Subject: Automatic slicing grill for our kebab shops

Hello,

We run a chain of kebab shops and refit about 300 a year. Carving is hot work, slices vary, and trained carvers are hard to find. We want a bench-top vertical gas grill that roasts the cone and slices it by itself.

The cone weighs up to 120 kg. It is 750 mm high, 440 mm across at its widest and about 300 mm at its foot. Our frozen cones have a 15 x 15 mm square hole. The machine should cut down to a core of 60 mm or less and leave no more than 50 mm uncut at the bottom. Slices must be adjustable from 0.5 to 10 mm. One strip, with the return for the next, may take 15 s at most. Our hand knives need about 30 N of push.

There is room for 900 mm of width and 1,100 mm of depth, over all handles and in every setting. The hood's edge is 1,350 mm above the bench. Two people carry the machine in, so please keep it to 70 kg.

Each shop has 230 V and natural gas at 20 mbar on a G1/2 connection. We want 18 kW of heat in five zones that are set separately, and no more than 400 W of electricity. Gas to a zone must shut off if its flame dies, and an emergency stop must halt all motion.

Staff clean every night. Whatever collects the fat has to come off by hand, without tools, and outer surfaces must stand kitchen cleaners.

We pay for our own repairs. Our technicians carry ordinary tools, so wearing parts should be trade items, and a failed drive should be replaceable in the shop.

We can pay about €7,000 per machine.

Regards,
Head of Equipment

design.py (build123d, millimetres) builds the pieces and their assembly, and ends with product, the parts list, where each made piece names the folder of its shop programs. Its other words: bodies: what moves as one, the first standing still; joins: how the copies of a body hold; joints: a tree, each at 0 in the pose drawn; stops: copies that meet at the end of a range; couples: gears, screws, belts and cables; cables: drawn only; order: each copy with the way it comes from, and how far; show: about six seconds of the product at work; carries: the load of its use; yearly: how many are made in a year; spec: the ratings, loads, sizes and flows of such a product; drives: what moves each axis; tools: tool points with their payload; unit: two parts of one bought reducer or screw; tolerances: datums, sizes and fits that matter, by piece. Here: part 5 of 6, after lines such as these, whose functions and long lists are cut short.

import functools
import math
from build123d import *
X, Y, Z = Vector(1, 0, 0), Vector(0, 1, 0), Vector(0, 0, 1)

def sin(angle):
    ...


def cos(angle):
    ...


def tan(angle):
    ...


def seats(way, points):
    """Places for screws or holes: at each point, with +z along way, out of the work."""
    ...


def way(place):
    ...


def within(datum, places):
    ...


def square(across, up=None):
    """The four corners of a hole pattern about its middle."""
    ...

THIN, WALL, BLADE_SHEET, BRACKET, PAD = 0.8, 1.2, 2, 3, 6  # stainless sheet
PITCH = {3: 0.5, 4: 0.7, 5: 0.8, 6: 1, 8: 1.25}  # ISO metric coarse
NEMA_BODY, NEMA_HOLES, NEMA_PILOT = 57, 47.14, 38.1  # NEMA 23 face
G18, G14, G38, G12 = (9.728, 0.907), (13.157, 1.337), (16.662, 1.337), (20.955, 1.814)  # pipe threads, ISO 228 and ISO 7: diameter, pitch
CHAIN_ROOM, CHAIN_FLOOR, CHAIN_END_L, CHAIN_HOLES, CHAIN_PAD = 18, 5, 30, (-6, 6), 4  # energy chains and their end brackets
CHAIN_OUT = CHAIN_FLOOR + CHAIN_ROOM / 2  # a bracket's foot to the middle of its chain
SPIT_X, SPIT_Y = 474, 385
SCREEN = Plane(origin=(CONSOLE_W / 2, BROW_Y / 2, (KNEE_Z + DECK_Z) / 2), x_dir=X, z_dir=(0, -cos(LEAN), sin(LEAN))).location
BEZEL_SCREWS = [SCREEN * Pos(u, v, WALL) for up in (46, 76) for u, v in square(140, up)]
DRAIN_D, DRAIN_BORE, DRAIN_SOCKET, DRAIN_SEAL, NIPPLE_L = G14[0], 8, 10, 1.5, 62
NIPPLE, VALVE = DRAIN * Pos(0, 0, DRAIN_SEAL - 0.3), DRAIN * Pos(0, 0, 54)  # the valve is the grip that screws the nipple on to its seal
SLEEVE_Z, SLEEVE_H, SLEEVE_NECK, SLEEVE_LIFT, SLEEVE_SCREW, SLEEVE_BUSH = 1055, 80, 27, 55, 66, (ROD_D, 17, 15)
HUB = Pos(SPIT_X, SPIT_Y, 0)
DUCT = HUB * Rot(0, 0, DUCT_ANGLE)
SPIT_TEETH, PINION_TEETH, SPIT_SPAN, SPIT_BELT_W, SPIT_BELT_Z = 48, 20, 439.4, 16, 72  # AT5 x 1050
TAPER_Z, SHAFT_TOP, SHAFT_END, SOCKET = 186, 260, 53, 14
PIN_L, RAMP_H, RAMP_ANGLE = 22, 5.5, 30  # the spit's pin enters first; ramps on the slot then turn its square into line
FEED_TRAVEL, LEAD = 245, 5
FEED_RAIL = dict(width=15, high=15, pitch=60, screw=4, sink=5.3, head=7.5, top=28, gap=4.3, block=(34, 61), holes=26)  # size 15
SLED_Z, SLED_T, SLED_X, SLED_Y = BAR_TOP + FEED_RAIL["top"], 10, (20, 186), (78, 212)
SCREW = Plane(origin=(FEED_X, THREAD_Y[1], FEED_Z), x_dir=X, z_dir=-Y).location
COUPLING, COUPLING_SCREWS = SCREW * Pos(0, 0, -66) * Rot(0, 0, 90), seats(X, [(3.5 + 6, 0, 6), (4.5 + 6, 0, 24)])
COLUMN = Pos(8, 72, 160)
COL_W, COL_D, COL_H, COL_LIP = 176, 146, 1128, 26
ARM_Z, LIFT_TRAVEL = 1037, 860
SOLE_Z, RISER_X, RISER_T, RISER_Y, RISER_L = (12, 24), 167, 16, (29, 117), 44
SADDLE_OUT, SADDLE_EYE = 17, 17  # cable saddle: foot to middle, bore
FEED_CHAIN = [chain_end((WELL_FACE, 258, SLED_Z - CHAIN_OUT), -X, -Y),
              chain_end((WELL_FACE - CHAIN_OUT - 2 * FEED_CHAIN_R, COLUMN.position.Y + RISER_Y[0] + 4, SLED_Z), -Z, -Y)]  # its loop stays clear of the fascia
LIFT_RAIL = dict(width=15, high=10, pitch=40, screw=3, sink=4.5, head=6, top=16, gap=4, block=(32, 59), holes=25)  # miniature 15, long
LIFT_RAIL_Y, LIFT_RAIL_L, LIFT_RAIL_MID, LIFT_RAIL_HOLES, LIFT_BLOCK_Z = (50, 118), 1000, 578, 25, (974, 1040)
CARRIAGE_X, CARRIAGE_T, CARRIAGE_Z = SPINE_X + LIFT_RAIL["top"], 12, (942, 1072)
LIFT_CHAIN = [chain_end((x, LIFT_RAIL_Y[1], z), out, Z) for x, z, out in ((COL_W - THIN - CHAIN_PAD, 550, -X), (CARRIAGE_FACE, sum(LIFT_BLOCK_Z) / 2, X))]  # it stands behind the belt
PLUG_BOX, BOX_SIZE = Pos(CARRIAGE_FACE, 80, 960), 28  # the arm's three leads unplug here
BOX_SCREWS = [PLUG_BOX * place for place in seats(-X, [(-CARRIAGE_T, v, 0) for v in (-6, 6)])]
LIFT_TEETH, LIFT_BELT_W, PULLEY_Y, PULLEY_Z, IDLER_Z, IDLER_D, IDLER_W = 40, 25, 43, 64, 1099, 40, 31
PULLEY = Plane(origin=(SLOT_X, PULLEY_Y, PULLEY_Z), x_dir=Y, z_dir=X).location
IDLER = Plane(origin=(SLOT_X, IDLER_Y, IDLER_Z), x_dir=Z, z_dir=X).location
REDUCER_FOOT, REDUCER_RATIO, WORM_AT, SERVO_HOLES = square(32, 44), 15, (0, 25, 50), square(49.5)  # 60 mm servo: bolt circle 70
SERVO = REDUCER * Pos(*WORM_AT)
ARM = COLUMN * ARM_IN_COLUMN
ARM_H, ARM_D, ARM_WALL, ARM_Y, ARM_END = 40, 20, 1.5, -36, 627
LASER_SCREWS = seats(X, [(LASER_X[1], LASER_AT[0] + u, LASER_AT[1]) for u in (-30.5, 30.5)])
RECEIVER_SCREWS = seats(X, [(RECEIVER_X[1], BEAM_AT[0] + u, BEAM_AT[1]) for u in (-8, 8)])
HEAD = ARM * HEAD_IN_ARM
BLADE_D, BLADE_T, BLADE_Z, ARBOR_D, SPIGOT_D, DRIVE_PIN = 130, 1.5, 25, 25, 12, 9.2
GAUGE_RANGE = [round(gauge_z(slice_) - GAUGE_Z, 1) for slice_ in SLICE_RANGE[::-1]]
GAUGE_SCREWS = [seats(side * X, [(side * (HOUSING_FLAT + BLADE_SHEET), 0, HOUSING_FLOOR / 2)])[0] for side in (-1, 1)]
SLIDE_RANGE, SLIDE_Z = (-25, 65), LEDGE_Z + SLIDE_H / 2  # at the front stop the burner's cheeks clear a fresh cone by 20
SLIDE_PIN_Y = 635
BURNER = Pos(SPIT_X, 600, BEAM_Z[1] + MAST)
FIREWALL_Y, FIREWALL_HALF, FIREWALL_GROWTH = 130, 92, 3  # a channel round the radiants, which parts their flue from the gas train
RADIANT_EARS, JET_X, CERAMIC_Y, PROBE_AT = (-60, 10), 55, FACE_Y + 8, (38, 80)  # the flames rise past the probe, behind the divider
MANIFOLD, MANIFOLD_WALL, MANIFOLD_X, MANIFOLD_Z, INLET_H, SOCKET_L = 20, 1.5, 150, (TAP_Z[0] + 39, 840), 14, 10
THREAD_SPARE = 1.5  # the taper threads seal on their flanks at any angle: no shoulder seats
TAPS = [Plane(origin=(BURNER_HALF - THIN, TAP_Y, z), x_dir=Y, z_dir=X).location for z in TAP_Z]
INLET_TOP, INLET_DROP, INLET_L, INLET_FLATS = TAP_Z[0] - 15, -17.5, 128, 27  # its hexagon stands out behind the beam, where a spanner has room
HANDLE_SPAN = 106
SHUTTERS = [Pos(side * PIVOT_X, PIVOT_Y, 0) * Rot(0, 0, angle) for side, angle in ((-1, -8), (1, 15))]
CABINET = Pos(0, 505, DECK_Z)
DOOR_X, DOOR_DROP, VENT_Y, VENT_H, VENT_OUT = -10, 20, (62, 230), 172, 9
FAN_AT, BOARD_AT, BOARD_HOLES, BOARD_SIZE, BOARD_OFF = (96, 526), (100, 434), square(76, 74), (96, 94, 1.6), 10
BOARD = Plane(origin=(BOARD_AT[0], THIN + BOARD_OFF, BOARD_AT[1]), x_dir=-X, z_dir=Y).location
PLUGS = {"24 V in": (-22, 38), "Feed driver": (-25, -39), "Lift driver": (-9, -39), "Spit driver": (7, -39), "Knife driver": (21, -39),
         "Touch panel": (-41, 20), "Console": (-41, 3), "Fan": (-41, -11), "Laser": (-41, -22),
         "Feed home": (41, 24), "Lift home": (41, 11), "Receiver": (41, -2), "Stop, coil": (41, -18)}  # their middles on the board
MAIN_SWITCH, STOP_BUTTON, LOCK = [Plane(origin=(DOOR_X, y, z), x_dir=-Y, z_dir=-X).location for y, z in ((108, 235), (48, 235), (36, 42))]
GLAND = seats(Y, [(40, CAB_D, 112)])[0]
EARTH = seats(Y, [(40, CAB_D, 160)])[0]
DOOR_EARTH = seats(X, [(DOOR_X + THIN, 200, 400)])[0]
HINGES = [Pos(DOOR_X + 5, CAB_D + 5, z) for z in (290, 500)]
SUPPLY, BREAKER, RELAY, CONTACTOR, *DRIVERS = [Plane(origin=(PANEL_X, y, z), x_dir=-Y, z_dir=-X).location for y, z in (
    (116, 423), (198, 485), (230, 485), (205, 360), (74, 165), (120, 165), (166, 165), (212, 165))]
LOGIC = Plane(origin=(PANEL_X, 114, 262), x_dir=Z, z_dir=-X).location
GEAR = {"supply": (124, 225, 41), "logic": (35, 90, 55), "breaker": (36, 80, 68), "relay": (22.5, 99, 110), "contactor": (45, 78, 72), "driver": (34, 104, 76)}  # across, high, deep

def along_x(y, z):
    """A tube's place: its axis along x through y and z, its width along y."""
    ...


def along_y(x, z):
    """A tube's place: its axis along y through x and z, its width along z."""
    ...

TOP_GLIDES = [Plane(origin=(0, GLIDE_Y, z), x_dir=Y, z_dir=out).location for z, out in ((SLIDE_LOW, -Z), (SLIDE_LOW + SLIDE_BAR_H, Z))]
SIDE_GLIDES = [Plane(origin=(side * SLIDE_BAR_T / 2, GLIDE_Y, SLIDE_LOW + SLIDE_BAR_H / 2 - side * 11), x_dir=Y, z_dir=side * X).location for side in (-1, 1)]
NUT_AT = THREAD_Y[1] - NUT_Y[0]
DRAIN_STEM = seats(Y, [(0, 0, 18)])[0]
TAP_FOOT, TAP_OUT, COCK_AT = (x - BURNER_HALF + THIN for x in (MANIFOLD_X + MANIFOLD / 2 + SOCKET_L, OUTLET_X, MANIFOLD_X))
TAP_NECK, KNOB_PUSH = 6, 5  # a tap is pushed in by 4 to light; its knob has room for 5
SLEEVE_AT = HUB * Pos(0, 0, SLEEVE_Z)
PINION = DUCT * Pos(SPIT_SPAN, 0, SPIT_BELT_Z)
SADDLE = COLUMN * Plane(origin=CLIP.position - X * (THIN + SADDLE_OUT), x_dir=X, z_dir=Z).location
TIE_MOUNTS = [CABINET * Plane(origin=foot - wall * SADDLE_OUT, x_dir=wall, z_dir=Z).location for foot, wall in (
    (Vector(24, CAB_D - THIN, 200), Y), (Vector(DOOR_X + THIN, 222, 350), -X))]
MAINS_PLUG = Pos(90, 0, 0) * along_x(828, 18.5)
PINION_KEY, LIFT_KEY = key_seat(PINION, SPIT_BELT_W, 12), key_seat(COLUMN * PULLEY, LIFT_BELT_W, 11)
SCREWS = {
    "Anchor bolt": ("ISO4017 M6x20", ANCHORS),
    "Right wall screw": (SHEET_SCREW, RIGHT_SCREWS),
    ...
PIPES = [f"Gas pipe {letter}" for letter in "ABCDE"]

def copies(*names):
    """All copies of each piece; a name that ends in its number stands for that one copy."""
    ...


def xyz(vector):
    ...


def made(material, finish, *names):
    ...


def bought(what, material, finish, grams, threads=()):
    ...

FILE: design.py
def thread(d, pitch, start, end, male=False):
    return [{"male": male, "d": d, "pitch": pitch, "from": xyz(start), "to": xyz(end)}]


def stud(d, pitch, z0, z1):
    return thread(d, pitch, (0, 0, z0), (0, 0, z1), True)


def tapped(places, d, depth, start=0, pitch=None):
    return [entry for place in places for entry in thread(d, pitch or PITCH[d], (place * Pos(0, 0, -start)).position, (place * Pos(0, 0, -start - depth)).position)]


def ring_nut(what, d, pitch, height, material="brass", finish="nickel", grams=3):
    return bought(what, material, finish, grams, thread(d, pitch, (0, 0, 0), (0, 0, height)))


def star_knob(length):
    return bought(f"star knob 32, stainless stud M6x{length}", "PA6 on stainless steel", "black plastic", 16, stud(6, 1, 0, -length))


def pulley(teeth, width, bore, hub, grams, more=""):
    return bought(f"timing pulley AT5, {teeth} teeth, {width} mm belt, bore {bore} with keyway{more}", "aluminium 6061", "aluminium", grams, tapped(seats(X, [(hub / 2, 0, -width / 2 - 7)]), 5, (hub - bore) / 2))


def unit(what, **parts):
    """The parts of one bought unit: name=(material, finish, grams, threads)."""
    return {name.replace("_", " "): bought(what, *facts) for name, facts in parts.items()}


STEEL, BRUSHED = "stainless steel 304", "brushed stainless steel"
NEMA_THREADS = tapped([Pos(u, v, 0) for u, v in square(NEMA_HOLES)], 4, 8)
PIECES = {
    **made(STEEL, BRUSHED, "Left frame tube", "Right frame tube", "Cross tube", "Pan bearer", "Anchor lug", "Right wall", "Inner wall", "Back wall", "Fascia", "Front rail",
           "Deck", "Console", "Bezel", "Knob block", "Front tray", "Rear tray", "Fat pan", "Mast post", "Mast brace", "Mast boom", "Mast cap", "Mast tip", "Top rod",
           "Holder sleeve", "Heat shield", "Belt duct", "Hub post", "Post plate", "Motor pad", "Motor mount", "Hub shaft", "Spit", "Plate boss", "Meat plate", "Bearing retainer",
           "Left column wall", "Right column wall", "Cradle cheek", "Left column cover", "Right column cover", "Cover tie", "Column cap", "Idler axle", "Neck plate", "Neck tube", "Inner arm", "Outer arm", "Tube cap",
           "Laser hanger", "Receiver hanger", "Laser lid", "Laser shield", "Receiver shield", "Motor cradle", "Motor cover", "Arbor", "Slice gauge", "Gauge screw", "Blade guard",
           "Left slide tube", "Right slide tube", "Cross beam", "Burner bearer", "Left burner side", "Right burner side", "Burner floor", "Burner lid", "Divider",
           "End strip", "Firewall", "Manifold", "Manifold cap", "Manifold inlet", "Shutter", "Shutter pin", "Cabinet", "Cabinet lid", "Cabinet floor", "Mounting plate",
           "Cabinet door", "Vent cover", "Rear deck", "Deck strap", "Tray collar", "Plate backing", "Beam backing", "Handle backing", "Shutter tube",
           "Sieve", "Tray tab", "Chain pad", "Belt keeper", "Receiver lid", "Slice deflector", "Inlet fork"),
    "Clamp grip": {"folder": "mast_cap", "material": STEEL, "finish": BRUSHED},
    **made("aluminium 6061-T6", "aluminium", "Left feed bar", "Right feed bar", "Floating bearing housing", "Fixed bearing housing", "Feed motor plate", "Nut bracket", "Feed sled",
           "Column sole", "Spine", "Stop block", "Lift carriage", "Belt clamp", "Idler"),
    **made("aluminium 6061-T6", "nickel", "Riser", "Hub housing", "Hub cap", "Laser housing", "Receiver housing", "Blade housing", "Slide bar"),  # outside: plated against strong cleaners
    **made("aluminium 5052-H32", "nickel", "Burner back"),
    **made("stainless steel 420", "ground steel", "Blade"),
    **made("copper", "copper", *PIPES),
    **made("FR4", "green", "Controller board"),

    **{name: {"bought": spec, "finish": "stainless steel"} for name, (spec, _) in SCREWS.items()},
    **{name: {"bought": spec, "finish": "stainless steel"} for name, spec in (
        ("Foot nut", "ISO4032 M8"), ("Knob nut", "ISO4032 M6"), ("Earth nut", "ISO4032 M4"), ("Guard nut", "ISO4032 M4"), ("Stay nut", "ISO4032 M5"), ("Tension nut", "ISO4035 M5"), ("Thermocouple nut", "ISO4035 M5"),
        ("Drive pin", "ISO2338 3x8"), ("Guard pin", "ISO2338 3x10"), ("Spine dowel", "ISO2338 6x18"))},
    "Slide pin": bought("grooved pin with round head ISO 8746 6 x 20", STEEL, "stainless steel", 6),
    "Slide dowel": bought("grooved pin ISO 8740 6 x 20", STEEL, "stainless steel", 4.4),  # flush, so that the rear tray lifts past it
    "Holder pin": bought("slotted spring pin ISO 8752 3 x 8", "stainless spring steel 301", "stainless steel", 0.3),
    "Glide strip": bought("dry bearing strip 8 x 2, 330 long, PTFE face on a stainless steel back", STEEL, "dark grey paint", 38),
    **{f"{name} bearing {ring}": {"bought": f"BEARING {size}"} for name, size in (("Hub", 6005), ("Fixed", 6001), ("Floating", 6000), ("Idler", 6001)) for ring in ("outer", "inner")},
    "Cord gland": {"bought": "GLAND M16", "finish": "black plastic"},
    "Gland nut": ring_nut("gland lock nut M16x1.5", 16, 1.5, 4, "PA6", "black plastic", 1),
    "Foot": bought("levelling foot 26, stainless stud M8", "stainless steel with a rubber sole", "black rubber", 22, stud(8, 1.25, 12, 38)),
    "Tray knob": star_knob(12), "Shutter knob": star_knob(12), "Slide knob": star_knob(25),
    "Holder bush": bought("wrapped composite bush 15 x 17 x 15, PTFE lined, food grade", "stainless steel", "stainless steel", 5.5),
    "Stay sleeve": bought("spacer sleeve 5.3 x 10 x 40", STEEL, "stainless steel", 18),

    **unit("touch panel 4.3 inch, 24 V 3 W, RS485", Touch_panel=("PC-ABS", "black plastic", 230, tapped(within(SCREEN.inverse(), BEZEL_SCREWS), 3, 4, 2 * WALL)), Display=("glass", "#e01010 plastic", 12)),
    "Console button": bought("push button 16 mm, two make contacts, 24 V 1 A", "PA6", "black plastic", 16, stud(16, 1, 0, -12)),
    "Button nut": ring_nut("panel nut M16x1", 16, 1, 3),
    "Infrared receiver": bought("infrared remote receiver M8, 5 V 5 mA", "PC", "#c01010 plastic", 2, stud(8, 0.75, 0, -10)),
    "Infrared nut": ring_nut("panel nut M8x0.75", 8, 0.75, 3, grams=1.4),
    "Drain socket": ring_nut("weld socket G1/4", *G14, DRAIN_SOCKET, STEEL, "stainless steel", 9),
    "Drain seal": bought("flat seal 8 x 11.4 x 1.5, food grade", "silicone", "white rubber", 0.1),
    "Drain nipple": bought("pipe nipple G1/4 x 62", STEEL, "stainless steel", 42, stud(*G14, 0, 10) + stud(*G14, NIPPLE_L, NIPPLE_L - 10)),
    **unit("mini ball valve G1/4", Drain_valve=("brass", "chrome", 52, thread(*G14, (0, 0, 0), (0, 0, 10))), Drain_handle=("PA6", "black plastic", 3)),

    **unit("geared stepper motor NEMA 23, planetary gearbox 20:1, 2.8 A, 10 N m", Spit_motor=("steel", "black steel", 1450, tapped(seats(-Z, [(u, v, 0) for u, v in square(33.2)]), 5, 10)),
           Spit_motor_shaft=("steel", "bright steel", 60)),
    "Spit pinion": pulley(PINION_TEETH, SPIT_BELT_W, 12, 26, 41, ", one flange"),
    "Spit pulley": pulley(SPIT_TEETH, SPIT_BELT_W, 20, 38, 230),
    "Spit belt": bought("timing belt AT5 x 1050, 16 wide", "polyurethane with steel cords", "white rubber", 55) | {"flexible": True},
    **unit("taper roller bearing 32005, 25 x 47 x 15", Taper_bearing_cup=("bearing steel 100Cr6", "ground steel", 36), Taper_bearing_cone=("bearing steel 100Cr6", "ground steel", 74)),
    "Hub seal": bought("shaft seal 32 x 47 x 6", "rubber FKM", "black rubber", 10),
    "Hub lock nut": ring_nut("self-locking slotted nut GUK M25x1.5", 25, 1.5, 10.5, "steel", "zinc steel", 46),
    "Cap ring": {"bought": "ORING 26.5x2", "material": "rubber FKM", "finish": "black rubber"},
    "Hub key": bought("parallel key DIN6885 A 6 x 6 x 25", "steel C45", "bright steel", 6.7),
    "Pulley key": bought("parallel key DIN6885 A 4 x 4 x 20", "steel C45", "bright steel", 2.4),

    **unit("profile rail 15 with two carriages, 392 long", Feed_rail=("bearing steel", "ground steel", 567),
           Feed_block=("bearing steel", "ground steel", 180, tapped([Pos(u, v, FEED_RAIL["top"]) for u, v in square(FEED_RAIL["holes"])], 4, 5))),
    **unit("profile rail miniature 15 with two long carriages, 1000 long", Lift_rail=("bearing steel", "ground steel", 1020),
           Lift_block=("bearing steel", "ground steel", 92, tapped([Pos(u, v, LIFT_RAIL["top"]) for u, v in square(LIFT_RAIL["holes"])], 3, 5))),
    **unit("ball screw and nut 16 x 5, thread 308 long", Ball_screw=("bearing steel", "bright steel", 493, stud(12, 1, -28, -16)), Ball_nut=("bearing steel", "grey steel", 194)),
    "Feed lock nut": ring_nut("self-locking slotted nut GUK M12x1", 12, 1, 7.6, "steel", "zinc steel", 12),
    "Feed circlip": bought("external circlip DIN 471 10", "spring steel", "black steel", 0.4) | {"flexible": True},
    "Idler circlip": bought("external circlip DIN 471 12", "spring steel", "black steel", 0.5) | {"flexible": True},
    "Coupling": bought("jaw coupling 25 x 30, bores 8 and 10", "aluminium", "aluminium", 30, tapped(COUPLING_SCREWS, 4, 7, -2)),
    **unit("NEMA stepper motor 23, 56 x 56, shaft 8, 2.8 A, 1.2 N m", Feed_motor=("steel", "black steel", 680, NEMA_THREADS), Feed_motor_shaft=("steel", "bright steel", 20)),
    "Buffer": bought("buffer 10 x 20, 95 Shore A, stud M4", "polyurethane rubber", "black rubber", 3, stud(4, 0.7, 0, -8)),
    "Lift buffer": bought("buffer 15 x 20, 95 Shore A, stud M4", "polyurethane rubber", "black rubber", 5, stud(4, 0.7, 0, -8)),
    "Feed chain end": bought("end bracket of an energy chain, 18 x 18 inside, R40, 280 long", "PA6-GF", "black plastic", 8),
    "Lift chain end": bought("end bracket of an energy chain, 18 x 18 inside, R50, 640 long", "PA6-GF", "black plastic", 8),
    **unit("distributor box 28 with one M12 hybrid plug, 16 A, and two M8 plugs", Plug_box=("PBT", "black plastic", 24, tapped(within(PLUG_BOX.inverse(), BOX_SCREWS), 4, 7, CARRIAGE_T)),
           Knife_plug=("PUR on brass", "black plastic", 14), Sensor_plug=("PUR on brass", "black plastic", 5)),
    "Switch nut": ring_nut("sensor nut M8x1", 8, 1, 3, grams=1.4),
    "Home switch": bought("inductive proximity sensor M8, 24 V, range 6 mm on all metals", "stainless steel", "nickel", 10, stud(8, 1, 0, -30)),

    **unit("worm gear reducer size 25, 15:1", Lift_reducer=("aluminium", "aluminium", 520, tapped(seats(-Z, [(u, v, SOLE_Z[1] - PULLEY_Z) for u, v in REDUCER_FOOT]), 5, 10)
                                                            + tapped([Pos(*WORM_AT) * Pos(u, v, 0) for u, v in SERVO_HOLES], 4, 8)),
           Reducer_worm=("steel", "ground steel", 70), Reducer_wheel=("bronze on a steel shaft", "bronze", 190)),
    **unit("servo motor 60, 24 V 200 W, 0.64 N m, with encoder and a brake of 1.3 N m", Lift_motor=("aluminium and steel", "black paint", 1300), Lift_motor_shaft=("steel", "bright steel", 42)),
    "Lift pulley": pulley(LIFT_TEETH, LIFT_BELT_W, 11, 28, 230),
    "Lift belt": bought("open timing belt AT5, 25 wide, 2240 long", "polyurethane with steel cords", "white plastic", 180) | {"flexible": True},
    "Cable clip": bought("cable clamp 17, brass insert M4", "PA6", "black plastic", 5, tapped(seats(X, [(SADDLE_OUT, 0, 0)]), 4, 7)),

    "Laser sensor": bought("laser light barrier, sender, 24 V 1 W, its lens aimed by three screws over 3 degrees each way", "zinc die-cast", "black paint", 110, tapped(LASER_SCREWS, 3, 7, 3)),
    "Laser receiver": bought("photoelectric receiver for laser light, 24 V 0.5 W", "PBT", "black plastic", 12, tapped(RECEIVER_SCREWS, 3, 7, 3)),
    "Laser window": bought("red filter glass 52 x 52 x 3, toughened", "glass", "#d01810 plastic", 20),
    "Receiver window": bought("sight glass 18 x 2, borosilicate", "glass", "clear", 1.1),
    **unit("brushless motor 57 x 80, 24 V 125 W, 3000 rpm, Hall sensors", Knife_motor=("aluminium and steel", "black paint", 950, NEMA_THREADS), Knife_motor_shaft=("steel", "bright steel", 17)),
    "Arbor seal": bought("shaft seal 25 x 35 x 7, food grade", "rubber FKM", "black rubber", 6),
    "Guard screw": bought("thumb screw M4 x 35, head 22", STEEL, "stainless steel", 38, stud(4, PITCH[4], -22, -35)),
    "Blade screw": bought("flat head blade screw, left-hand M6 x 8, head 20", STEEL, "stainless steel", 8, stud(6, 1, 0, -8)),

    "Burner foot": bought("rubber foot 30 x 30, insert M6", "rubber EPDM", "black rubber", 24, thread(6, 1, (0, 0, 0), (0, 0, -12))),
    "Hole plug": bought("blanking grommet 15, for 200 C", "silicone", "light grey plastic", 1.2),
    "Beam plug": bought("tube plug 80 x 20", "TPE", "black plastic", 9),
    **unit("ceramic gas radiant 3.6 kW, jet 1.45 for natural gas", Radiant=("aluminised steel", "grey steel", 520, tapped(seats(Y, [(x, FIREWALL_Y, 0) for x in RADIANT_EARS]), 5, 7)
                                                                + tapped([along_y(*PROBE_AT) * Pos(0, 0, 113)], 5, 3)),
           Ceramic_plate=("ceramic", "#ff5a00 paint", 240)),
    "Thermocouple": bought("flame failure thermocouple", "stainless steel", "stainless steel", 8, stud(5, PITCH[5], 104, 120)),
    **unit("gas tap with flame failure device, taper thread R1/8, spindle 8, pushed 4 to light, 5 kW",
           Gas_tap=("aluminium", "aluminium", 75, stud(*G18, TAP_FOOT, TAP_FOOT - SOCKET_L + THREAD_SPARE) + stud(14, 1, 0, TAP_NECK)), Tap_plug=("brass", "brass", 25)),
    **unit("gas shut-off cock, Rp3/8 to taper thread R1/4, spindle 8", Cock_plug=("brass", "brass", 110),
           Gas_cock=("aluminium", "aluminium", 100, stud(14, 1, 0, TAP_NECK) + thread(*G14, (0, 25, COCK_AT), (0, 25 + INLET_H - THREAD_SPARE, COCK_AT), True) + thread(*G38, (0, -25, COCK_AT), (0, -14, COCK_AT)))),
    "Gas inlet": bought("gas inlet elbow, taper thread R3/8 to G1/2 female in a hexagon 27", STEEL, "stainless steel", 325, stud(*G38, INLET_TOP, INLET_TOP - 10)
                        + thread(*G12, (0, INLET_L, INLET_DROP), (0, INLET_L - 14, INLET_DROP))),
    "Tap socket": ring_nut("weld socket Rp1/8", *G18, SOCKET_L - THREAD_SPARE, STEEL, "stainless steel", 7),
    "Tap nut": ring_nut("panel nut M14x1", 14, 1, 3),
    "Gas knob": bought("gas control knob 48, D shaft 8", "PBT-GF30", "black plastic", 30),
    "Pull handle": bought("bow handle 106, M5", "bakelite", "black plastic", 40, tapped(seats(-Z, [(u * HANDLE_SPAN / 2, 0, 0) for u in (-1, 1)]), 5, 12)),

    **unit("weld-on lift-off hinge 10 x 60", Hinge_pin_leaf=(STEEL, "stainless steel", 32), Hinge_eye_leaf=(STEEL, "stainless steel", 16)),
    **unit("cabinet cam lock 19", Door_lock=("zinc die-cast", "black paint", 35, stud(19, 1, 0, DOOR_X)),
           Lock_plug=("zinc die-cast", "black paint", 50, tapped(seats(-Z, [(0, 0, DOOR_X - THIN)]), 4, 8)), Lock_cam=("steel", "zinc steel", 9)),
    "Lock nut": ring_nut("panel nut M19x1", 19, 1, 3),
    **unit("rotary main switch, two poles, 230 V 16 A", Main_switch_front=("PA6", "#f0d000 plastic", 26), Main_switch_grip=("PA6", "#d01010 plastic", 10), Main_switch=("PA6", "black plastic", 95)),
    **unit("emergency stop 40 mm, two break contacts, 24 V 3 A", Emergency_stop=("PA6", "#d01010 plastic", 28), Stop_plate=("PC", "#f0d000 plastic", 3), Stop_contacts=("PA6", "black plastic", 45)),
    "Door earth stud": bought("weld stud M4 x 10, ISO 13918 PT", STEEL, "stainless steel", 1, stud(4, PITCH[4], 1, 10)),
    "Mains plug": bought("European mains plug CEE 7/7, 230 V 10 A, on a cord 3 x 1 mm2", "PVC", "black plastic", 45),
    "Toothed washer": bought("toothed lock washer M4, DIN 6797 A", STEEL, "stainless steel", 0.1),
    "Cable tie": bought("cable tie on a self-adhesive mount 24 x 24", "PA6", "white plastic", 2),
    "Cable bush": bought("cable sleeve 16 x 14 x 6", "silicone", "black rubber", 0.4),
    "Lead bush": bought("cable sleeve 7 x 4 x 10", "silicone", "black rubber", 0.3),
    "Rail plug": bought("tube plug 14 x 1", "TPE", "light grey plastic", 1),
    "Pivot bush": bought("spacer ring 6.2 x 8 x 1.3", "brass", "nickel", 0.2),
    "Fan": bought("fan 60 x 15, 24 V 2 W", "PBT", "black plastic", 30),
    "Board spacer": ring_nut("hexagon standoff M3x10", 3, 0.5, BOARD_OFF, grams=1.6),
    "Door gasket": bought("hollow sealing strip 8 x 13, self-adhesive, 560 long", "rubber EPDM", "black rubber", 16),  # drawn as the shut door squeezes it, by 23 %
    "Power supply": bought("enclosed power supply for motors, 230 V to 24 V 25 A, 600 W, 50 A for 5 s", "aluminium", "aluminium", 950),
    "Logic supply": bought("power supply, 230 V to 24 V 1.25 A, 30 W", "PC", "light grey plastic", 120),
    "Circuit breaker": bought("circuit breaker with 30 mA residual current trip, two poles, 230 V C10 A", "PA6", "light grey plastic", 210),
    "Safety relay": bought("safety relay 24 V, two channels, monitored reset, contacts at once and after 1 s", "PA6", "#f0d000 plastic", 180),
    "Contactor": bought("contactor, coil 24 V, two poles 230 V 20 A, mirror contact", "PA6", "light grey plastic", 180),
    "Stepper driver": bought("stepper driver 24 V 4.2 A, with safe torque off", "aluminium", "black paint", 230),
    "Servo driver": bought("servo driver 24 V 30 A peak, with brake output, safe torque off and an adjustable limit on its supply current", "aluminium", "black paint", 300),
    "Knife driver": bought("brushless driver 24 V 15 A peak, with a brake input that shorts the winding and an adjustable limit on its supply current", "aluminium", "black paint", 230),
}
for name, threads in (("Gauge screw", stud(5, PITCH[5], 0, -10)), ("Blade housing", tapped(GAUGE_SCREWS, 5, 12, BLADE_SHEET))):
    PIECES[name]["threads"] = threads

ARM_WELDMENT = ["Neck plate", "Neck tube", "Inner arm", "Outer arm", "Tube cap-1", "Tube cap-2", "Laser hanger", "Receiver hanger", "Motor cradle", "Cradle cheek"]
SHUTTER_SETS = [[f"Shutter-{k}", f"Shutter pin-{2 * k - 1}", f"Shutter pin-{2 * k}", f"Shutter knob-{k}", f"Pivot bush-{k}", f"Pivot screw-{k}", f"Shutter tube-{k}"] for k in (1, 2)]
PLUG_SET = ["Plug box", "Knife plug", "Sensor plug"]
GAS_PLUGS = copies("Cock plug", "Tap plug")
BODIES = {
    "base": copies("Left frame tube"),
    "column": copies("Feed block", "Ball nut", "Ball nut screw", "Nut bracket", "Bracket screw", "Feed sled", "Sled screw", "Riser", "Riser screw", "Column sole", "Left column wall", "Right column wall",
                     "Left column cover", "Right column cover", "Cover tie", "Column cap", "Skirt screw, thread lock", "Sole screw, thread lock", "Cover screw", "Tie screw, thread lock", "Cap screw", "Spine", "Spine screw, thread lock",
                     "Lift rail", "Lift rail screw", "Stop block", "Stop screw", "Lift buffer", "Home switch-2", "Switch nut-2", "Tension nut", "Cable clip", "Clip screw", "Spine bolt", "Spine dowel",
                     "Feed chain end-2", "Chain screw-3", "Chain screw-4", "Lift chain end-1", "Chain pad-2", "Chain pad screw", "Lift reducer", "Reducer screw",
                     "Lift motor", "Servo screw", "Lift belt", "Idler axle", "Idler bearing inner", "Idler circlip", "Tension screw"),
    "feed screw": copies("Ball screw", "Coupling", "Coupling screw", "Feed motor shaft", "Fixed bearing inner", "Floating bearing inner", "Feed circlip", "Feed lock nut"),
    "arm": copies("Lift block", "Lift carriage", "Carriage screw", "Lift chain end-2", "Chain screw-5", "Chain screw-6", *PLUG_SET, "Plug box screw", "Belt keeper", "Keeper screw",
                  "Receiver lid", "Receiver bolt", "Slice deflector", "Cable bush", "Lead bush", "Belt clamp", "Clamp screw", *ARM_WELDMENT, "Neck screw", "Laser housing", "Laser lid", "Laser window", "Laser sensor",
                  "Laser shield", "Receiver housing", "Receiver window", "Laser receiver", "Receiver shield", "Hanger screw, thread lock", "Laser screw", "Laser lid screw", "Receiver screw",
                  "Receiver window screw", "Receiver shield screw", "Motor cover", "Motor cover screw", "Knife motor", "Knife motor screw", "Blade housing", "Arbor seal", "Gauge screw",
                  "Blade guard", "Guard nut", "Guard screw", "Guard pin"),
    "lift pulley": copies("Lift pulley", "Lift pulley screw", "Pulley key-2", "Reducer wheel"),
    "lift rotor": copies("Reducer worm", "Lift motor shaft"),
    "idler": copies("Idler", "Idler bearing outer"),
    "blade": copies("Knife motor shaft", "Arbor", "Arbor screw", "Drive pin", "Blade", "Blade screw"),
    "gauge": copies("Slice gauge"),
    "spit": copies("Hub shaft", "Taper bearing cone", "Hub bearing inner", "Hub lock nut", "Hub cap", "Cap ring", "Hub key", "Spit pulley", "Spit pulley screw", "Spit", "Plate boss", "Plate backing",
                   "Meat plate"),
    "spit pinion": copies("Spit motor shaft", "Spit pinion", "Pinion screw", "Pulley key-1"),
    "holder": copies("Holder sleeve", "Holder bush", "Holder pin", "Clamp stud", "Clamp grip"),
    "burner": copies("Slide bar", "Cross beam", "Beam plug", "Beam bolt, thread lock", "Burner bearer", "Burner screw", "Left burner side", "Right burner side", "Burner floor", "Burner lid",
                     "Burner back", "Back screw", "Divider", "End strip", "Firewall", "Firewall screw", "Radiant", "Ceramic plate", "Radiant screw", "Thermocouple", "Thermocouple nut", "Manifold",
                     "Manifold cap", "Manifold inlet", "Gas tap", "Gas cock", "Gas inlet", "Tap nut", "Tap socket", *PIPES, "Pull handle", "Handle backing", "Handle screw", "Beam backing",
                     "Glide strip", "Inlet fork", "Burner foot", "Burner foot screw", "Hole plug"),
    "door": copies("Cabinet door", "Door gasket", "Vent cover", "Hinge eye leaf", "Door lock", "Lock nut", "Main switch front", "Main switch grip", "Main switch", "Emergency stop", "Stop plate", "Stop contacts",
                   "Door earth stud", "Earth nut-2", "Toothed washer-2", "Cable tie-2"),
    "drain tap": copies("Drain nipple", "Drain valve"),
    "drain handle": copies("Drain handle"),
    "lock": copies("Lock plug", "Lock cam", "Cam screw"),
    "left shutter": SHUTTER_SETS[0],
    "right shutter": SHUTTER_SETS[1],
    **{f"gas knob {k + 1}": [plug, f"Gas knob-{k + 1}"] for k, plug in enumerate(GAS_PLUGS)},
}


def join(kind, piece, *others):
    return [[a, b, kind] for a in copies(piece) for b in copies(*others)]


# Welds are TIG: stitches on sheet and along the front rail; tight seams on the frame, the manifold, the meat plate, the fat pan, the cabinet's lid,
# and the corners, sieves and collar of the trays.
JOINS = [
    *join("weld", "Cross tube", "Left frame tube", "Right frame tube", "Inner wall"), *join("weld", "Pan bearer", "Cross tube-1", "Cross tube-2"),
    *join("weld", "Left frame tube", "Foot nut-1", "Foot nut-2", "Back wall", "Belt duct"), *join("weld", "Right frame tube", "Foot nut-3", "Foot nut-4", "Back wall", "Anchor lug"),
    *join("weld", "Cross tube-2", "Foot nut-5", "Belt duct"), *join("weld", "Belt duct", "Hub post", "Motor pad", "Cross tube-3"), *join("weld", "Post plate", "Hub post"),
    *join("weld", "Inner wall", "Back wall", "Fascia", "Knob nut-1", "Left slide tube"), *join("weld", "Right wall", "Fascia", "Knob block", "Right slide tube"),
    *join("weld", "Fascia", "Front rail"), *join("weld", "Deck", "Console"), *join("weld", "Rear deck", "Deck strap"), *join("weld", "Rear tray", "Tray collar", "Tray tab"), *join("weld", "Fat pan", "Drain socket"),
    *join("weld", "Front tray", "Sieve"), *join("weld", "Inner wall", "Chain pad-1"), *join("weld", "Right column wall", "Chain pad-2"),
    *join("glue", "Drain nipple", "Drain valve"),  # thread sealant: the two come out as one
    *join("weld", "Left slide tube", "Tube cap-3"), *join("weld", "Right slide tube", "Tube cap-4", "Knob nut-2"),
    *join("press", "Left slide tube", "Slide dowel"), *join("press", "Right slide tube", "Slide pin"),
    *join("rests", "Fat pan", "Pan bearer"), *join("rests", "Rear tray", "Inner wall", "Right wall"),
    *join("weld", "Mast post", "Cross tube-3", "Mast brace", "Stay sleeve"), *join("weld", "Mast post", "Inner wall"),
    *join("weld", "Mast boom", "Mast brace", "Mast cap"), *join("weld", "Mast tip", "Mast cap", "Top rod"),
    *join("press", "Holder sleeve", "Holder bush", "Holder pin"), *join("weld", "Clamp stud", "Clamp grip"),
    *join("press", "Hub housing", "Taper bearing cup", "Hub bearing outer", "Hub seal"), *join("press", "Hub shaft", "Taper bearing cone"), *join("rests", "Hub cap", "Hub shaft"),
    *join("weld", "Plate boss", "Spit", "Plate backing"), *join("weld", "Plate backing", "Meat plate"), *join("rests", "Spit", "Hub shaft"),
    *join("press", "Spine dowel", "Spine", "Column sole"),
    *join("weld", "Left column wall", "Right column wall"), *join("press", "Idler", "Idler bearing outer"),
    *join("press", "Reducer worm", "Lift motor shaft"),  # a sliding fit with the motor's own key
    *join("weld", "Neck tube", "Neck plate", "Inner arm"), *join("weld", "Inner arm", "Tube cap-1", "Laser hanger", "Cradle cheek-1"), *join("weld", "Motor cradle", "Cradle cheek"),
    *join("weld", "Outer arm", "Tube cap-2", "Receiver hanger", "Cradle cheek-2"),
    *join("glue", "Laser window", "Laser housing"), *join("glue", "Receiver window", "Receiver lid"),  # silicone, to 250 C
    *join("press", "Blade housing", "Arbor seal", "Guard pin"), *join("press", "Arbor", "Drive pin"), *join("weld", "Blade guard", "Guard nut"),
    *[[bush, piece, "press"] for bush, piece in zip(copies("Cable bush", "Lead bush"), copies("Neck plate", "Inner arm", "Cradle cheek", "Laser housing", "Receiver housing"))],
    *join("press", "Front rail", "Rail plug"), *join("glue", "Cabinet", "Cable tie-1"), *join("glue", "Cabinet door", "Cable tie-2", "Door gasket"),
    *join("weld", "Cross beam", "Burner bearer", "Inlet fork"), *join("press", "Cross beam", "Beam plug"), *join("press", "Right burner side", "Hole plug"),
    *join("glue", "Slide bar-1", *copies("Glide strip")[:2]), *join("glue", "Slide bar-2", *copies("Glide strip")[2:]),  # epoxy, on their steel backs
    *[seam for side in ("Left burner side", "Right burner side") for seam in join("weld", side, "Burner floor", "Burner lid", "Divider", "End strip")],
    *join("weld", "Manifold", "Manifold cap", "Manifold inlet", "Tap socket"),
    # The seven taper threads of the gas train are set in anaerobic sealant to EN 751-1, and the train is leak-tested at 150 mbar
    *[[tap, socket, "glue"] for tap, socket in zip(copies("Gas tap"), copies("Tap socket"))], *join("glue", "Gas cock", "Manifold inlet", "Gas inlet"),
    *join("glue", "Display", "Touch panel"),  # bonded by the panel's maker
    *[[f"{pipe}-1", f"{end}-{k + 1}", "crimp"] for k, pipe in enumerate(PIPES) for end in ("Gas tap", "Radiant")],  # cutting rings under union nuts, which can be undone
    *[[plug, f"Gas knob-{k + 1}", "press"] for k, plug in enumerate(GAS_PLUGS)],  # pushed on the flat, and held by the knob's own spring clip
    *[[tube, piece, "weld"] for *parts, tube in SHUTTER_SETS for piece in parts[:3]],
    *join("weld", "Cabinet", "Cabinet floor", "Mounting plate", "Hinge pin leaf", "Stay nut"),
    *join("weld", "Cabinet door", "Vent cover", "Hinge eye leaf", "Door earth stud"),
]


def joint(name, kind, on, moves, at, axis, span=None, **more):
    return {"name": name, "type": kind, "on": on, "moves": moves, "at": xyz(at.position), "axis": xyz(axis), **({"range": list(span)} if span else {}), **more}

JOINTS = [
    joint("feed", "slide", "base", "column", SCREW * Pos(0, 0, NUT_AT), Y, (0, FEED_TRAVEL)),
    joint("lift", "slide", "column", "arm", ARM, Z, (-LIFT_TRAVEL, 0)),
    joint("blade", "hinge", "arm", "blade", HEAD * Pos(0, 0, BLADE_Z), way(HEAD)),
    joint("spit", "hinge", "base", "spit", HUB * Pos(0, 0, TAPER_Z), Z),
    joint("burner", "slide", "base", "burner", Pos(SPIT_X, SLIDE_PIN_Y, SLIDE_Z), Y, SLIDE_RANGE, holds_by=["Slide knob-1", "Slide bar-2"]),
    joint("feed screw", "hinge", "base", "feed screw", SCREW, Y),
    joint("lift pulley", "hinge", "column", "lift pulley", COLUMN * PULLEY, X),
    joint("lift rotor", "hinge", "column", "lift rotor", COLUMN * SERVO, Z),
    joint("idler", "hinge", "column", "idler", COLUMN * IDLER, X),
    joint("spit pinion", "hinge", "base", "spit pinion", PINION, Z),
    joint("gauge", "slide", "arm", "gauge", HEAD, way(HEAD), GAUGE_RANGE, holds_by=["Gauge screw-1", "Slice gauge-1"]),
    joint("holder", "slide", "base", "holder", SLEEVE_AT, Z, (0, SLEEVE_LIFT), holds_by=["Clamp stud-1", "Top rod-1"]),  # unclamped, it slides on its rod, and its pin in the keyway keeps it from turning
    joint("left shutter", "hinge", "burner", "left shutter", BURNER * SHUTTERS[0], Z, (-60, 103), holds_by=["Shutter knob-1", "Burner floor-1"]),
    joint("right shutter", "hinge", "burner", "right shutter", BURNER * SHUTTERS[1], Z, (-107, 103), holds_by=["Shutter knob-2", "Burner floor-1"]),
    joint("door", "hinge", "base", "door", CABINET * HINGES[0], -Z, (0, 170), after={"lock": 90}, lifts_off=True, holds_by="hand"),
    joint("lock", "hinge", "door", "lock", CABINET * LOCK, -X, (0, 90), holds_by=["Lock plug-1", "Door lock-1"]),
    joint("drain tap", "screw", "base", "drain tap", NIPPLE, X, (0, 7 * 360), pitch=G14[1], comes_out=True, holds_by=["Drain nipple-1", "Drain seal-1"]),
    joint("drain", "hinge", "drain tap", "drain handle", VALVE * DRAIN_STEM, Z, (0, 90), holds_by=["Drain handle-1", "Drain valve-1"]),
    # Shut at -90 and full at 0; the five taps turn on to their small flame. They are pushed in to light, which has no joint here
    *[joint(f"gas knob {k + 1}", "hinge", "burner", f"gas knob {k + 1}", BURNER * tap, X, (-90, 120 if k else 0), holds_by=[plug, body])
      for k, (tap, plug, body) in enumerate(zip(TAPS, GAS_PLUGS, copies("Gas cock", "Gas tap")))],
]


def put(side, travel, *names, **more):
    return {"put": copies(*[name for name in names if name[0] != "@"]) + [name for name in names if name[0] == "@"], "from": xyz(side), "travel": travel, **more}


def start(*names):
    return {"put": [copy for name in names for copy in ([name] if name[0] == "@" else copies(name))]}


def along(moves, *names, **more):
    return {"put": [name if name[0] == "@" else copies(name)[0] for name in names], "path": [xyz(move) for move in moves], **more}


def drive(*names):
    """One step for each way in which these screws point."""
    steps = {}
    for name in names:
        spec, places = SCREWS[name]
        for copy, place in zip(copies(name), places):
            steps.setdefault((name, *xyz(way(place))), put(way(place), float(spec.split("x")[1]) + 2))["put"].append(copy)
    return list(steps.values())


def group(name, *steps):
    return {"group": name, "steps": list(steps)}


BLADE_WAY, HEAD_UP, SCREEN_WAY = way(HEAD), HEAD.y_axis.direction, way(SCREEN)
ORDER = [
    # The welded frame with its walls and mast
    start("Left frame tube"), put(X, 30, "Cross tube"), put(X, 30, "Right frame tube"), put(-Z, 30, "Foot nut", "Anchor lug"), put(Z, 30, "Pan bearer"),
    put(Z, 60, "Belt duct"), put(Z, 30, "Hub post", "Motor pad"), put(Z, 30, "Post plate"), put(Y, 40, "Back wall"),
    group("inner wall", start("Inner wall"), put(-Z, 20, "Knob nut-1"), put(X, 10, "Chain pad-1"), put(-X, 10, "Feed chain end-1"), put(-X, 30, "Chain screw-1", "Chain screw-2")),
    put(Z, 200, "@inner wall"),
    group("right wall", start("Right wall"), put(-Z, 20, "Knob block")), put(X, 60, "@right wall"), *drive("Right wall screw"),
    put(-Y, 100, "Fascia"), put(Z, 30, "Front rail"),
    put(Z, 160, "Mast post"), put(Z, 60, "Mast brace"), put(X, 60, "Mast boom"), put(X, 20, "Mast cap"), put(X, 20, "Mast tip"), put(-Z, 20, "Top rod"),
    put(-X, 32, "Stay sleeve"), put(Z, 50, "Left slide tube", "Right slide tube"), put(-Y, 10, "Tube cap-3", "Tube cap-4"), put(X, 20, "Knob nut-2"),
    along([X * 2, Z * 45, X * 60], "Heat shield"), *drive("Shield screw"), put(-Z, 30, "Foot"), put(-X, 12, "Rail plug-1"), put(X, 12, "Rail plug-2"),

    # Spit drive
    group("hub", start("Hub housing"), put(-Z, 30, "Hub bearing outer", "Hub bearing inner"), put(Z, 40, "Taper bearing cup", "Taper bearing cone"), put(Z, 30, "Hub seal"),
          put(Z, 200, "Hub shaft"), put(-Z, 90, "Hub lock nut"), put(X, 8, "Hub key")),
    put(-way(DUCT * along_x(0, 0)), 100, "Spit pulley"), {"put": copies("Spit belt"), "in_place": "threaded"},  # the belt goes in slack with the pulley, from the duct's open end
    put(Z, 150, "@hub"), put(X, 50, "Spit pulley screw"), *drive("Hub screw"),
    {"put": copies("Cap ring"), "in_place": "opened"}, put(Z, 50, "Hub cap"),  # the ring is stretched over the shaft
    group("spit motor", start("Spit motor", "Spit motor shaft"), put(-Z, 60, "Motor mount"), *drive("Gearbox screw, thread lock"),
          put(way(PINION_KEY), 6, "Pulley key-1"), put(-Z, 50, "Spit pinion"), *drive("Pinion screw")),
    put(Z, 60, "@spit motor"), *drive("Mount screw, thread lock"),  # the pinion drops into the belt's loop

    # Feed axis
    group("ball screw", start("Ball screw", "Ball nut"), put(Y, 360, "Nut bracket"), *drive("Ball nut screw"),
          group("fixed end", start("Fixed bearing housing"), put(Y, 20, "Fixed bearing outer-1", "Fixed bearing inner-1"), put(Y, 20, "Fixed bearing outer-2", "Fixed bearing inner-2"),
                put(Y, 10, "Bearing retainer"), *drive("Retainer screw"), put(-Y, 12, "Buffer-2")),
          put(Y, 60, "@fixed end"), put(Y, 40, "Feed lock nut"), put(Y, 20, "Coupling"),
          group("floating end", start("Floating bearing housing"), put(-Y, 20, "Floating bearing outer", "Floating bearing inner"), put(Y, 12, "Buffer-1")),
          put(-Y, 20, "@floating end"), put(-Y, 10, "Feed circlip")),
    group("feed axis", start("@ball screw"), put(-X, 20, "Left feed bar"), put(X, 20, "Right feed bar"), *drive("End block screw"), put(-X, 40, "Home switch-1"), put(-X, 10, "Switch nut-1"),
          group("feed motor", start("Feed motor", "Feed motor shaft"), put(-Y, 30, "Feed motor plate"), *drive("Feed motor screw")),
          put(Y, 30, "@feed motor"), *drive("Motor plate screw", "Coupling screw"), put(Z, 30, "Feed rail"), *drive("Feed rail screw"), put(-Y, 150, "Feed block-2", "Feed block-4"),
          put(-Y, 90, "Feed block-1", "Feed block-3"), put(Z, 20, "Feed sled"), put(-Z, 20, "Feed chain end-2"), put(-Z, 30, "Chain screw-3", "Chain screw-4"), *drive("Sled screw", "Bracket screw")),
    put(Z, 200, "@feed axis"), *drive("Bar bolt"),
    group("deck", start("Deck"), put(X, 30, "Console"), put(-SCREEN_WAY, 10, "Touch panel", "Display"), put(SCREEN_WAY, 10, "Bezel"), *drive("Bezel screw"),
          put(-Y, 30, "Console button", "Infrared receiver"), put(Y, 26, "Button nut", "Infrared nut")),
    group("rear deck", start("Rear deck"), put(-Z, 20, "Deck strap")), put(Z, 200, "@rear deck"), along([Z * 0.2, -X * 200], "@deck"), *drive("Deck screw"),

    # Column and lift axis
    group("lift drive", start("Lift reducer", "Reducer worm", "Reducer wheel"), put(way(LIFT_KEY), 6, "Pulley key-2"), put(-X, 50, "Lift pulley"), *drive("Lift pulley screw"), put(-Z, 20, "Column sole"), *drive("Reducer screw"),
          put(Z, 40, "Lift motor", "Lift motor shaft"), *drive("Servo screw")),
    put(Z, 60, "Riser"), put(Z, 60, "@lift drive"), *drive("Riser screw"),
    group("column", start("Spine"), put(X, 20, "Lift rail"), *drive("Lift rail screw"), put(Z, 150, "Lift block-1", "Lift block-3"), put(Z, 80, "Lift block-2", "Lift block-4"),
          group("carriage", start("Lift carriage"), put(X, 20, "Belt clamp", "Lift chain end-2"), put(X, 20, *PLUG_SET), put(X, 30, "Chain screw-5", "Chain screw-6"), *drive("Clamp screw", "Plug box screw")),
          put(X, 20, "@carriage"), put(X, 32, "Carriage screw"),
          group("lower stop", start("Stop block-1"), put(Z, 12, "Lift buffer-1")), put(X, 30, "@lower stop"),
          group("upper stop", start("Stop block-2"), put(-Z, 12, "Lift buffer-2"), put(Z, 40, "Home switch-2"), put(-Z, 24, "Switch nut-2")), put(X, 30, "@upper stop"), *drive("Stop screw")),
    put(-X, 100, "@column"), *drive("Spine bolt"), put(-X, 20, "Spine dowel"),
    group("walls", start("Right column wall"), put(-X, 20, "Chain pad-2", "Cable clip"), put(-X, 20, "Lift chain end-1"), put(-X, 30, "Chain pad screw"), *drive("Clip screw"), put(Y, 20, "Left column wall")),
    put(Z, COL_H, "@walls"), *drive("Spine screw, thread lock", "Skirt screw, thread lock"),
    group("idler", start("Idler"), put(-X, 12, "Idler bearing outer-1", "Idler bearing inner-1"), put(X, 12, "Idler bearing outer-2", "Idler bearing inner-2"), put(X, 60, "Idler axle"),
          put(-X, 20, "Idler circlip-1"), put(X, 20, "Idler circlip-2")),
    group("cap", start("@idler"), put(Z, 10, "Tension nut"), put(Z, 20, "Column cap"), *drive("Tension screw")), put(Z, 60, "@cap"), *drive("Cap screw"), {"put": copies("Lift belt"), "in_place": "threaded"},
    put(-Y, 30, "Belt keeper"), *drive("Keeper screw"),

    # Arm, knife and light barrier
    group("arm", start("Neck plate"), put(-Y, 20, "Neck tube"), put(-Y, 20, "Inner arm"), put(X, 20, "Cradle cheek-1"), put(X, 20, "Motor cradle"), put(X, 20, "Cradle cheek-2"), put(X, 20, "Outer arm"), put(-X, 10, "Tube cap-1"), put(X, 10, "Tube cap-2"),
          put(-Z, 10, "Laser hanger", "Receiver hanger"), put(Y, 50, "Cable bush-2"), put(Y, 10, "Cable bush-1"), put(X, 12, "Cable bush-3"), put(-X, 12, "Cable bush-4"),
          along([-BLADE_WAY * 130], "Knife motor", "Knife motor shaft"), put(BLADE_WAY, 30, "Arbor"), *drive("Arbor screw"), put(BLADE_WAY, 12, "Drive pin"),
          group("housing", start("Blade housing"), put(BLADE_WAY, 12, "Arbor seal", "Guard pin")), put(BLADE_WAY, 40, "@housing"), put(BLADE_WAY, 30, "Slice deflector"), *drive("Knife motor screw"),
          put(BLADE_WAY, 10, "Blade"), put(BLADE_WAY, 14, "Blade screw"), put(BLADE_WAY, 50, "Slice gauge"), put(X, 14, "Gauge screw-1"), put(-X, 14, "Gauge screw-2"),
          put(HEAD_UP, 100, "Motor cover"), *drive("Motor cover screw"), group("guard", start("Blade guard"), put(BLADE_WAY, 10, "Guard nut")), put(BLADE_WAY, 10, "@guard"), put(-BLADE_WAY, 38, "Guard screw")),
    put(-Y, 100, "@arm"), *drive("Neck screw"),
    group("left cover", start("Left column cover"), put(Y, 10, "Cover tie"), put(-Y, 10, "Tie screw, thread lock-1")), along([-Y * 8, -X * 120], "@left cover"),
    along([-Y * 5, Z * 6, X * 120], "Right column cover"), put(-Y, 10, "Tie screw, thread lock-2"), *drive("Sole screw, thread lock", "Cover screw"),
    group("laser", start("Laser housing"), put(X, 10, "Laser window"), put(Z, 12, "Lead bush-1"), put(-X, 30, "Laser sensor"), *drive("Laser screw"), put(-X, 10, "Laser lid"), put(Y, 20, "Laser shield"),
          *drive("Laser lid screw")),
    group("receiver", start("Receiver housing"), put(-Y, 12, "Lead bush-2"), put(-X, 30, "Laser receiver"), *drive("Receiver screw"),
          group("pane", start("Receiver lid"), put(X, 10, "Receiver window")), put(-X, 10, "@pane"), put(Y, 20, "Receiver shield"),
          *drive("Receiver window screw", "Receiver shield screw")),
    along([-Z * 3, Y * 30], "@laser"), put(Y, 30, "@receiver"), *drive("Hanger screw, thread lock", "Receiver bolt"),

    # Cabinet
    group("cabinet", start("Cabinet"), put(-Z, 20, "Cabinet floor"), put(-X, 10, "Stay nut"),
          put(Z, 500, "Mounting plate"), put(-X, 180, "Power supply", "Logic supply", "Circuit breaker", "Safety relay", "Contactor", "Stepper driver", "Servo driver", "Knife driver"), *drive("Switchgear screw"),
          put(Y, 20, "Fan", "Board spacer"), *drive("Fan screw", "Spacer screw"), put(Y, 10, "Controller board"), put(Y, 20, "Board screw"),
          put(Y, 20, "Cord gland"), put(-Y, 14, "Gland nut"), *drive("Earth stud"), put(-Y, 16, "Toothed washer-1"), put(-Y, 16, "Earth nut-1"), put(-Y, 20, "Cable tie-1")),
    put(Z, 80, "@cabinet"), *[along([Z * 30, -X * 170], screw) for screw in copies("Cabinet foot screw")],
    group("door", start("Cabinet door"), put(-X, 20, "Vent cover"), put(Y, 20, "Hinge eye leaf"), put(X, 20, "Door earth stud", "Door gasket"), put(-X, 20, "Door lock", "Lock plug"), put(X, 20, "Lock nut"),
          put(X, 20, "Lock cam"), *drive("Cam screw"), put(-X, 20, "Stop plate", "Main switch front"),
          put(-X, 20, "Emergency stop", "Main switch grip"), put(X, 20, "Stop contacts", "Main switch"), put(X, 12, "Toothed washer-2", "Cable tie-2"), put(X, 12, "Earth nut-2")),
    along([Y * 12, -X * 100], "@door"), put(-Z, 30, "Hinge pin leaf"),  # the pins are welded to the bare cabinet, and the door is hung on them open
    put(Z, 30, "Cabinet lid"), *drive("Cabinet lid screw", "Stay screw"),

    # Burner
    group("left bar", start("Slide bar-1"), *[put(way(place), 10, f"Glide strip-{k + 1}") for k, place in enumerate(TOP_GLIDES)]),
    group("right bar", start("Slide bar-2"), *[put(way(place), 10, f"Glide strip-{k + 3}") for k, place in enumerate(TOP_GLIDES + SIDE_GLIDES)]),
    put(Y, 280, "@left bar"), put(Y, 280, "@right bar"), put(X, 24, "Slide dowel", "Slide pin"), put(X, 30, "Slide knob"),
    group("beam", start("Cross beam"), put(Z, 20, "Burner bearer"), put(Y, 10, "Inlet fork")), put(Z, 30, "@beam"), put(-X, 50, "Beam backing-1"), put(X, 50, "Beam backing-2"),
    *drive("Beam bolt, thread lock"), put(-X, 16, "Beam plug-1"), put(X, 16, "Beam plug-2"),
    group("burner", start("Burner floor"), put(Z, 20, "Left burner side", "Right burner side"), put(Z, 20, "Burner lid"), put(Y, 20, "Divider", "End strip"),
          put(X, 20, "Pull handle", "Hole plug"), along([-X * 26, Y * 220], "Handle backing"), *drive("Handle screw"),
          group("radiants", start("Firewall"), *[put(-Y, 30, f"Radiant-{k}", f"Ceramic plate-{k}") for k in range(1, 6)], *drive("Radiant screw"), put(Y, 60, "Thermocouple"), put(-Y, 34, "Thermocouple nut")),
          put(Y, 170, "@radiants"), *drive("Firewall screw"),
          group("gas train", start("Manifold"), put(Z, 10, "Manifold cap"), put(-Z, 10, "Manifold inlet"), put(X, 10, "Tap socket"), *[put(X, 12, f"Gas tap-{k}", f"Tap plug-{k}") for k in range(1, 6)],
                put(-Z, 16, "Gas cock", "Cock plug")),
          along([-X * 24, Y * 40, -X * 24, Y * 100], "@gas train"), put(X, 24, "Tap nut"), put(X, 24, "Gas knob"), put(-Z, 170, "Gas inlet"),  # it swings round under the floor, before the feet go on
          put(-Z, 10, "Burner foot"), *[along([Z * 12, -side * X * 30, Y * 60], screw) for side, screw in zip((-1, 1), copies("Burner foot screw"))],
          *[along([Y * 14, -X * 6, Y * 80], pipe) for pipe in PIPES],
          *[step for shutter, low, high, knob, bush, screw, tube in SHUTTER_SETS for step in (
              group(shutter, start(tube), put(Y, 12, low, high), put(-Y, 12, shutter)), put(-Y, 30, f"@{shutter}"), put(-Z, 16, knob), put(Z, 5, bush), put(Z, 14, screw))]),
    put(Z, 60, "@burner"), *drive("Burner screw"), along([Y * 4, Z * 6, Y * 40], "Burner back"), *drive("Back screw"),

    # What comes off for washing, and the bolts into the bench
    group("pan", start("Fat pan"), put(X, 20, "Drain socket"), put(X, 20, "Drain seal")), put(Z, 130, "@pan"),
    group("drain", start("Drain nipple"), put(X, 20, "Drain valve", "Drain handle")), put(X, 60, "@drain"),
    group("front tray", start("Front tray"), put(-Z, 10, "Sieve")), along([Z * 12, -Y * 24, Z * 100], "@front tray"), put(Z, 16, "Tray knob"),
    # The rear tray slides in from behind. Against a wall, with the burner slid back, it lifts 4 off its hook, goes back 122, lifts 48, and comes out to the right
    group("tray", start("Rear tray"), put(Z, 10, "Tray collar", "Tray tab")), along([Z * 12, Y * 540], "@tray"),
    group("holder", start("Holder sleeve"), put(-Z, 30, "Holder bush")), put(-Z, 40, "@holder"), put(Y, 10, "Holder pin"),
    group("spit", start("Spit"), put(-Z, 70, "Meat plate"), put(-Z, 60, "Plate backing"), put(-Z, 60, "Plate boss")),
    along([Z * (PIN_L + 1), X * 24, -Y * 400], "@spit", aside={copy: [0, 0, SLEEVE_LIFT] for copy in copies("Holder sleeve", "Holder bush", "Holder pin")}),  # its pin leaves through the slot
    group("clamp", start("Clamp grip"), put(X, 10, "Clamp stud")), put(-X, 12, "@clamp"), *drive("Anchor bolt"), put(Y, 40, "Mains plug"),
]


def cable(d, colour, *legs):
    """Each leg is a body with the corners of the cable's way on it; the bends are rounded to 3.2 d."""
    through = []
    for body, *corners in legs:
        points = [Vector(corner) for corner in corners]
        runs = [(b - a).normalized() for a, b in zip(points, points[1:])]
        marks = [(points[0], runs[0])]
        for corner, a, b in zip(points[1:], runs, runs[1:]):
            lead = 3.2 * d * tan(a.get_angle(b) / 2)
            marks += [(corner - a * lead, a), (corner + b * lead, b)]
        marks.append((points[-1], runs[-1]))
        through += [[body, xyz(point), xyz(run)] for k, (point, run) in enumerate(marks) if not k or (point - marks[k - 1][0]).length > 1]
    return {"d": d, "finish": colour if colour == "copper" else f"{colour} rubber", "through": through}


def strand(corners, across, u, v):
    """One cable of a loom: it lies u toward across and v square to that, and keeps this place round the bends."""
    points = [Vector(corner) for corner in corners]
    runs = [(b - a).normalized() for a, b in zip(points, points[1:])]
    off = across * u + runs[0].cross(across) * v
    path = [points[0] + off]
    for corner, a, b in zip(points[1:], runs, runs[1:] + runs[-1:]):
        shift = off.dot(b) / (1 + a.dot(b))
        path.append(corner + off - a * shift)
        off -= (a + b) * shift
    return path


def lead(place, out, u=0, v=0, w=0):
    """From a point on a place, straight out along its z."""
    return [(place * Pos(u, v, z)).position for z in (w, w + out)]


def terminal(gear, kind, end, across, out):
    """On the upper (1) or lower (-1) step of a piece of switchgear."""
    return lead(CABINET * gear, out, across, end * (GEAR[kind][1] / 2 - 8), GEAR[kind][2] - 8)


def socket(name, out, u=0, v=0):
    return lead(CABINET * BOARD * Pos(*PLUGS[name]), out, u, v, BOARD_SIZE[2])


def in_chain(end, along):
    return (end * Pos(along, 0, CHAIN_OUT)).position


# The looms: under the deck to the feed chain, up the column to the lift chain, along the arm; to the door; to the console
MOUTH, WELL_X = CHAIN_END_L / 2, in_chain(FEED_CHAIN[0], 0).X
BASE_LOOM = [(139, 556, 175), (139, 556, 115), (WELL_X, 556, 115), (WELL_X, 450, 115), in_chain(FEED_CHAIN[0], -40), in_chain(FEED_CHAIN[0], MOUTH)]
LOOM_RISE = Vector(COLUMN.position.X + RISER_X, 153, SLED_Z - CHAIN_OUT)
SLED_LOOM = [in_chain(FEED_CHAIN[1], MOUTH), in_chain(FEED_CHAIN[1], -MOUTH), LOOM_RISE, LOOM_RISE + 100 * Z]
COLUMN_LOOM = [*SLED_LOOM[:3], SLED_LOOM[3] + 8 * Z, SADDLE.position - 45 * Z, SADDLE.position + 40 * Z, *(in_chain(COLUMN * LIFT_CHAIN[0], along) for along in (-60, MOUTH))]
CARRIAGE_LOOM = [in_chain(COLUMN * LIFT_CHAIN[1], MOUTH), *((COLUMN * PLUG_BOX * Pos(CHAIN_OUT, v, 0)).position for v in (LIFT_RAIL_Y[1] - PLUG_BOX.position.Y, BOX_SIZE / 2))]
ARM_AXIS = ARM * Pos(0, ARM_Y, 0)
ARM_LOOM = [(ARM * Pos(x, y, 0)).position for x, y in ((-25, 50), (-25, 40), (-1, 14), (-1, -39), (62, -38))]
HINGE_LOOM = [(24, 722, 296), *(TIE_MOUNTS[0].position + z * Z for z in (-20, 12)), (60, 748, 395)]
DOOR_LOOM = [(44, 737, 455), *(TIE_MOUNTS[1].position + z * Z for z in (-14, 30)), (8, 670, 530), (8, 655, 480)]
CONSOLE_LOOM = [(32, 552, 200), (32, 552, 122), (11, 500, 92), (11, 150, 92)]
LOOM = {"servo": (0, -3.8), "knife": (0, 3.8), "encoder": (-4.6, 0.4), "laser": (3.9, 0.3), "receiver": (4.9, 3.3), "home": (5.2, -2.6)}
SHEATH = {"servo": 8, "knife": 7, "encoder": 4.5, "laser": 3, "receiver": 3, "home": 3}
CORD_END = lead(CABINET * GLAND, -22, w=-22)
EARTH_END, DOOR_EARTH_END = lead(CABINET * EARTH, -24, w=-12), lead(CABINET * DOOR_EARTH, 22, w=10)
FEED_DRIVER, SERVO_DRIVER, SPIT_DRIVER, KNIFE_DRIVER = DRIVERS
SERVO_AT = (COLUMN * SERVO).position


def to_column(name, start, loom, *end, lift=None):
    """A cable from the cabinet through the feed chain; lift: its place in the lift chain, if it runs on to the plug box."""
    legs = [("base", *start, *strand(BASE_LOOM, Y, *LOOM[name])), ("column", *strand(loom, X, *LOOM[name]), *end)]
    return cable(SHEATH[name], "black", *legs, *[("arm", *strand(CARRIAGE_LOOM, X, *lift))] if lift else [])


def in_arm(name, plug, size, place, *end):
    """A lead from its plug through the belt clamp into the arm."""
    loom, top = strand(ARM_LOOM, Z, *place), (COLUMN * plug * Pos(0, 0, size[1])).position
    return cable(SHEATH[name], "black", ("arm", top, (top.X, top.Y, loom[0].Z), *loom, *end))


def chain(ends, *bodies):
    return {"d": CHAIN_ROOM + 2, "finish": "black plastic",
            "through": [[body, xyz(in_chain(end, MOUTH)), xyz(side * end.x_axis.direction)] for body, end, side in zip(bodies, ends, (1, -1))]}


def to_door(d, colour, k, start, *end):
    place = 3.4 * cos(60 * k), 3.4 * sin(60 * k)
    return cable(d, colour, ("base", *start, *strand(HINGE_LOOM, X, *place)), ("door", *strand(DOOR_LOOM, Y, *place), *end))


def to_console(d, height, start, *end):
    return cable(d, "grey", ("base", *start, *strand(CONSOLE_LOOM, Y, height, 0), *end))


def link(d, colour, start, end, *between):
    return cable(d, colour, ("base", *start, *between, *end[::-1]))


def on_top(switch, across, depth):
    return lead(CABINET * switch * Pos(across, 21, -depth) * Rot(-90, 0, 0), 22)[::-1]


CABLES = [
    cable(7.5, "black", ("base", MAINS_PLUG.position, MAINS_PLUG.position - 50 * X, lead(CABINET * GLAND, 58)[1], CORD_END[0])),
    *[wire for k, (colour, side) in enumerate((("brown", 1), ("blue", -1))) for wire in (
        to_door(2.5, colour, k, CORD_END, *on_top(MAIN_SWITCH, 8 * side, 42)),
        to_door(2.5, colour, 3 + k, [*terminal(BREAKER, "breaker", 1, 9 * side, 38), (62, 700 - 4 * side, 272), (34, 700 - 4 * side, 272)], *on_top(MAIN_SWITCH, 8 * side, 26)),
        link(2.5, colour, terminal(BREAKER, "breaker", -1, 7 * side, 26), terminal(CONTACTOR, "contactor", 1, 7 * side, 22)),
        link(2.5, colour, terminal(BREAKER, "breaker", -1, 12 * side, 44), terminal(LOGIC, "logic", 1, 8 * side, 57)),
        link(2.5, colour, terminal(CONTACTOR, "contactor", -1, 7 * side, 30), terminal(SUPPLY, "supply", 1, 5 * side - 30, 61)))],
    link(2.5, "green", CORD_END, EARTH_END),
    link(2.5, "green", EARTH_END, terminal(SUPPLY, "supply", 1, -45, 86), (41, 712, 672)),
    to_door(2.5, "green", 2, [EARTH_END[0], (40, 700, 310), (34, 700, 272)], (32, 680, 480), *DOOR_EARTH_END[::-1]),
    to_door(3.5, "grey", 5, [*terminal(RELAY, "relay", -1, 7, 18), (40, 690, 590), (56, 690, 400), (56, 690, 268), (34, 708, 268)], (20, 580, 460), *on_top(STOP_BUTTON, 0, 30)),
    link(3.5, "grey", socket("Stop, coil", 26, v=2.5), terminal(RELAY, "relay", 1, 6, 24), (34, 560, 600)),
    link(3.5, "grey", socket("Stop, coil", 40, v=-2.5), terminal(CONTACTOR, "contactor", 1, 17, 40)),
    link(3.5, "grey", terminal(RELAY, "relay", -1, -7, 16), terminal(CONTACTOR, "contactor", 1, -17, 54)),
    link(3.5, "grey", socket("24 V in", 28), terminal(LOGIC, "logic", -1, 0, 24), (104, 546, 420)),
    link(3.5, "grey", terminal(LOGIC, "logic", -1, 10, 60), terminal(RELAY, "relay", 1, 0, 36), (53, 582, 640)),
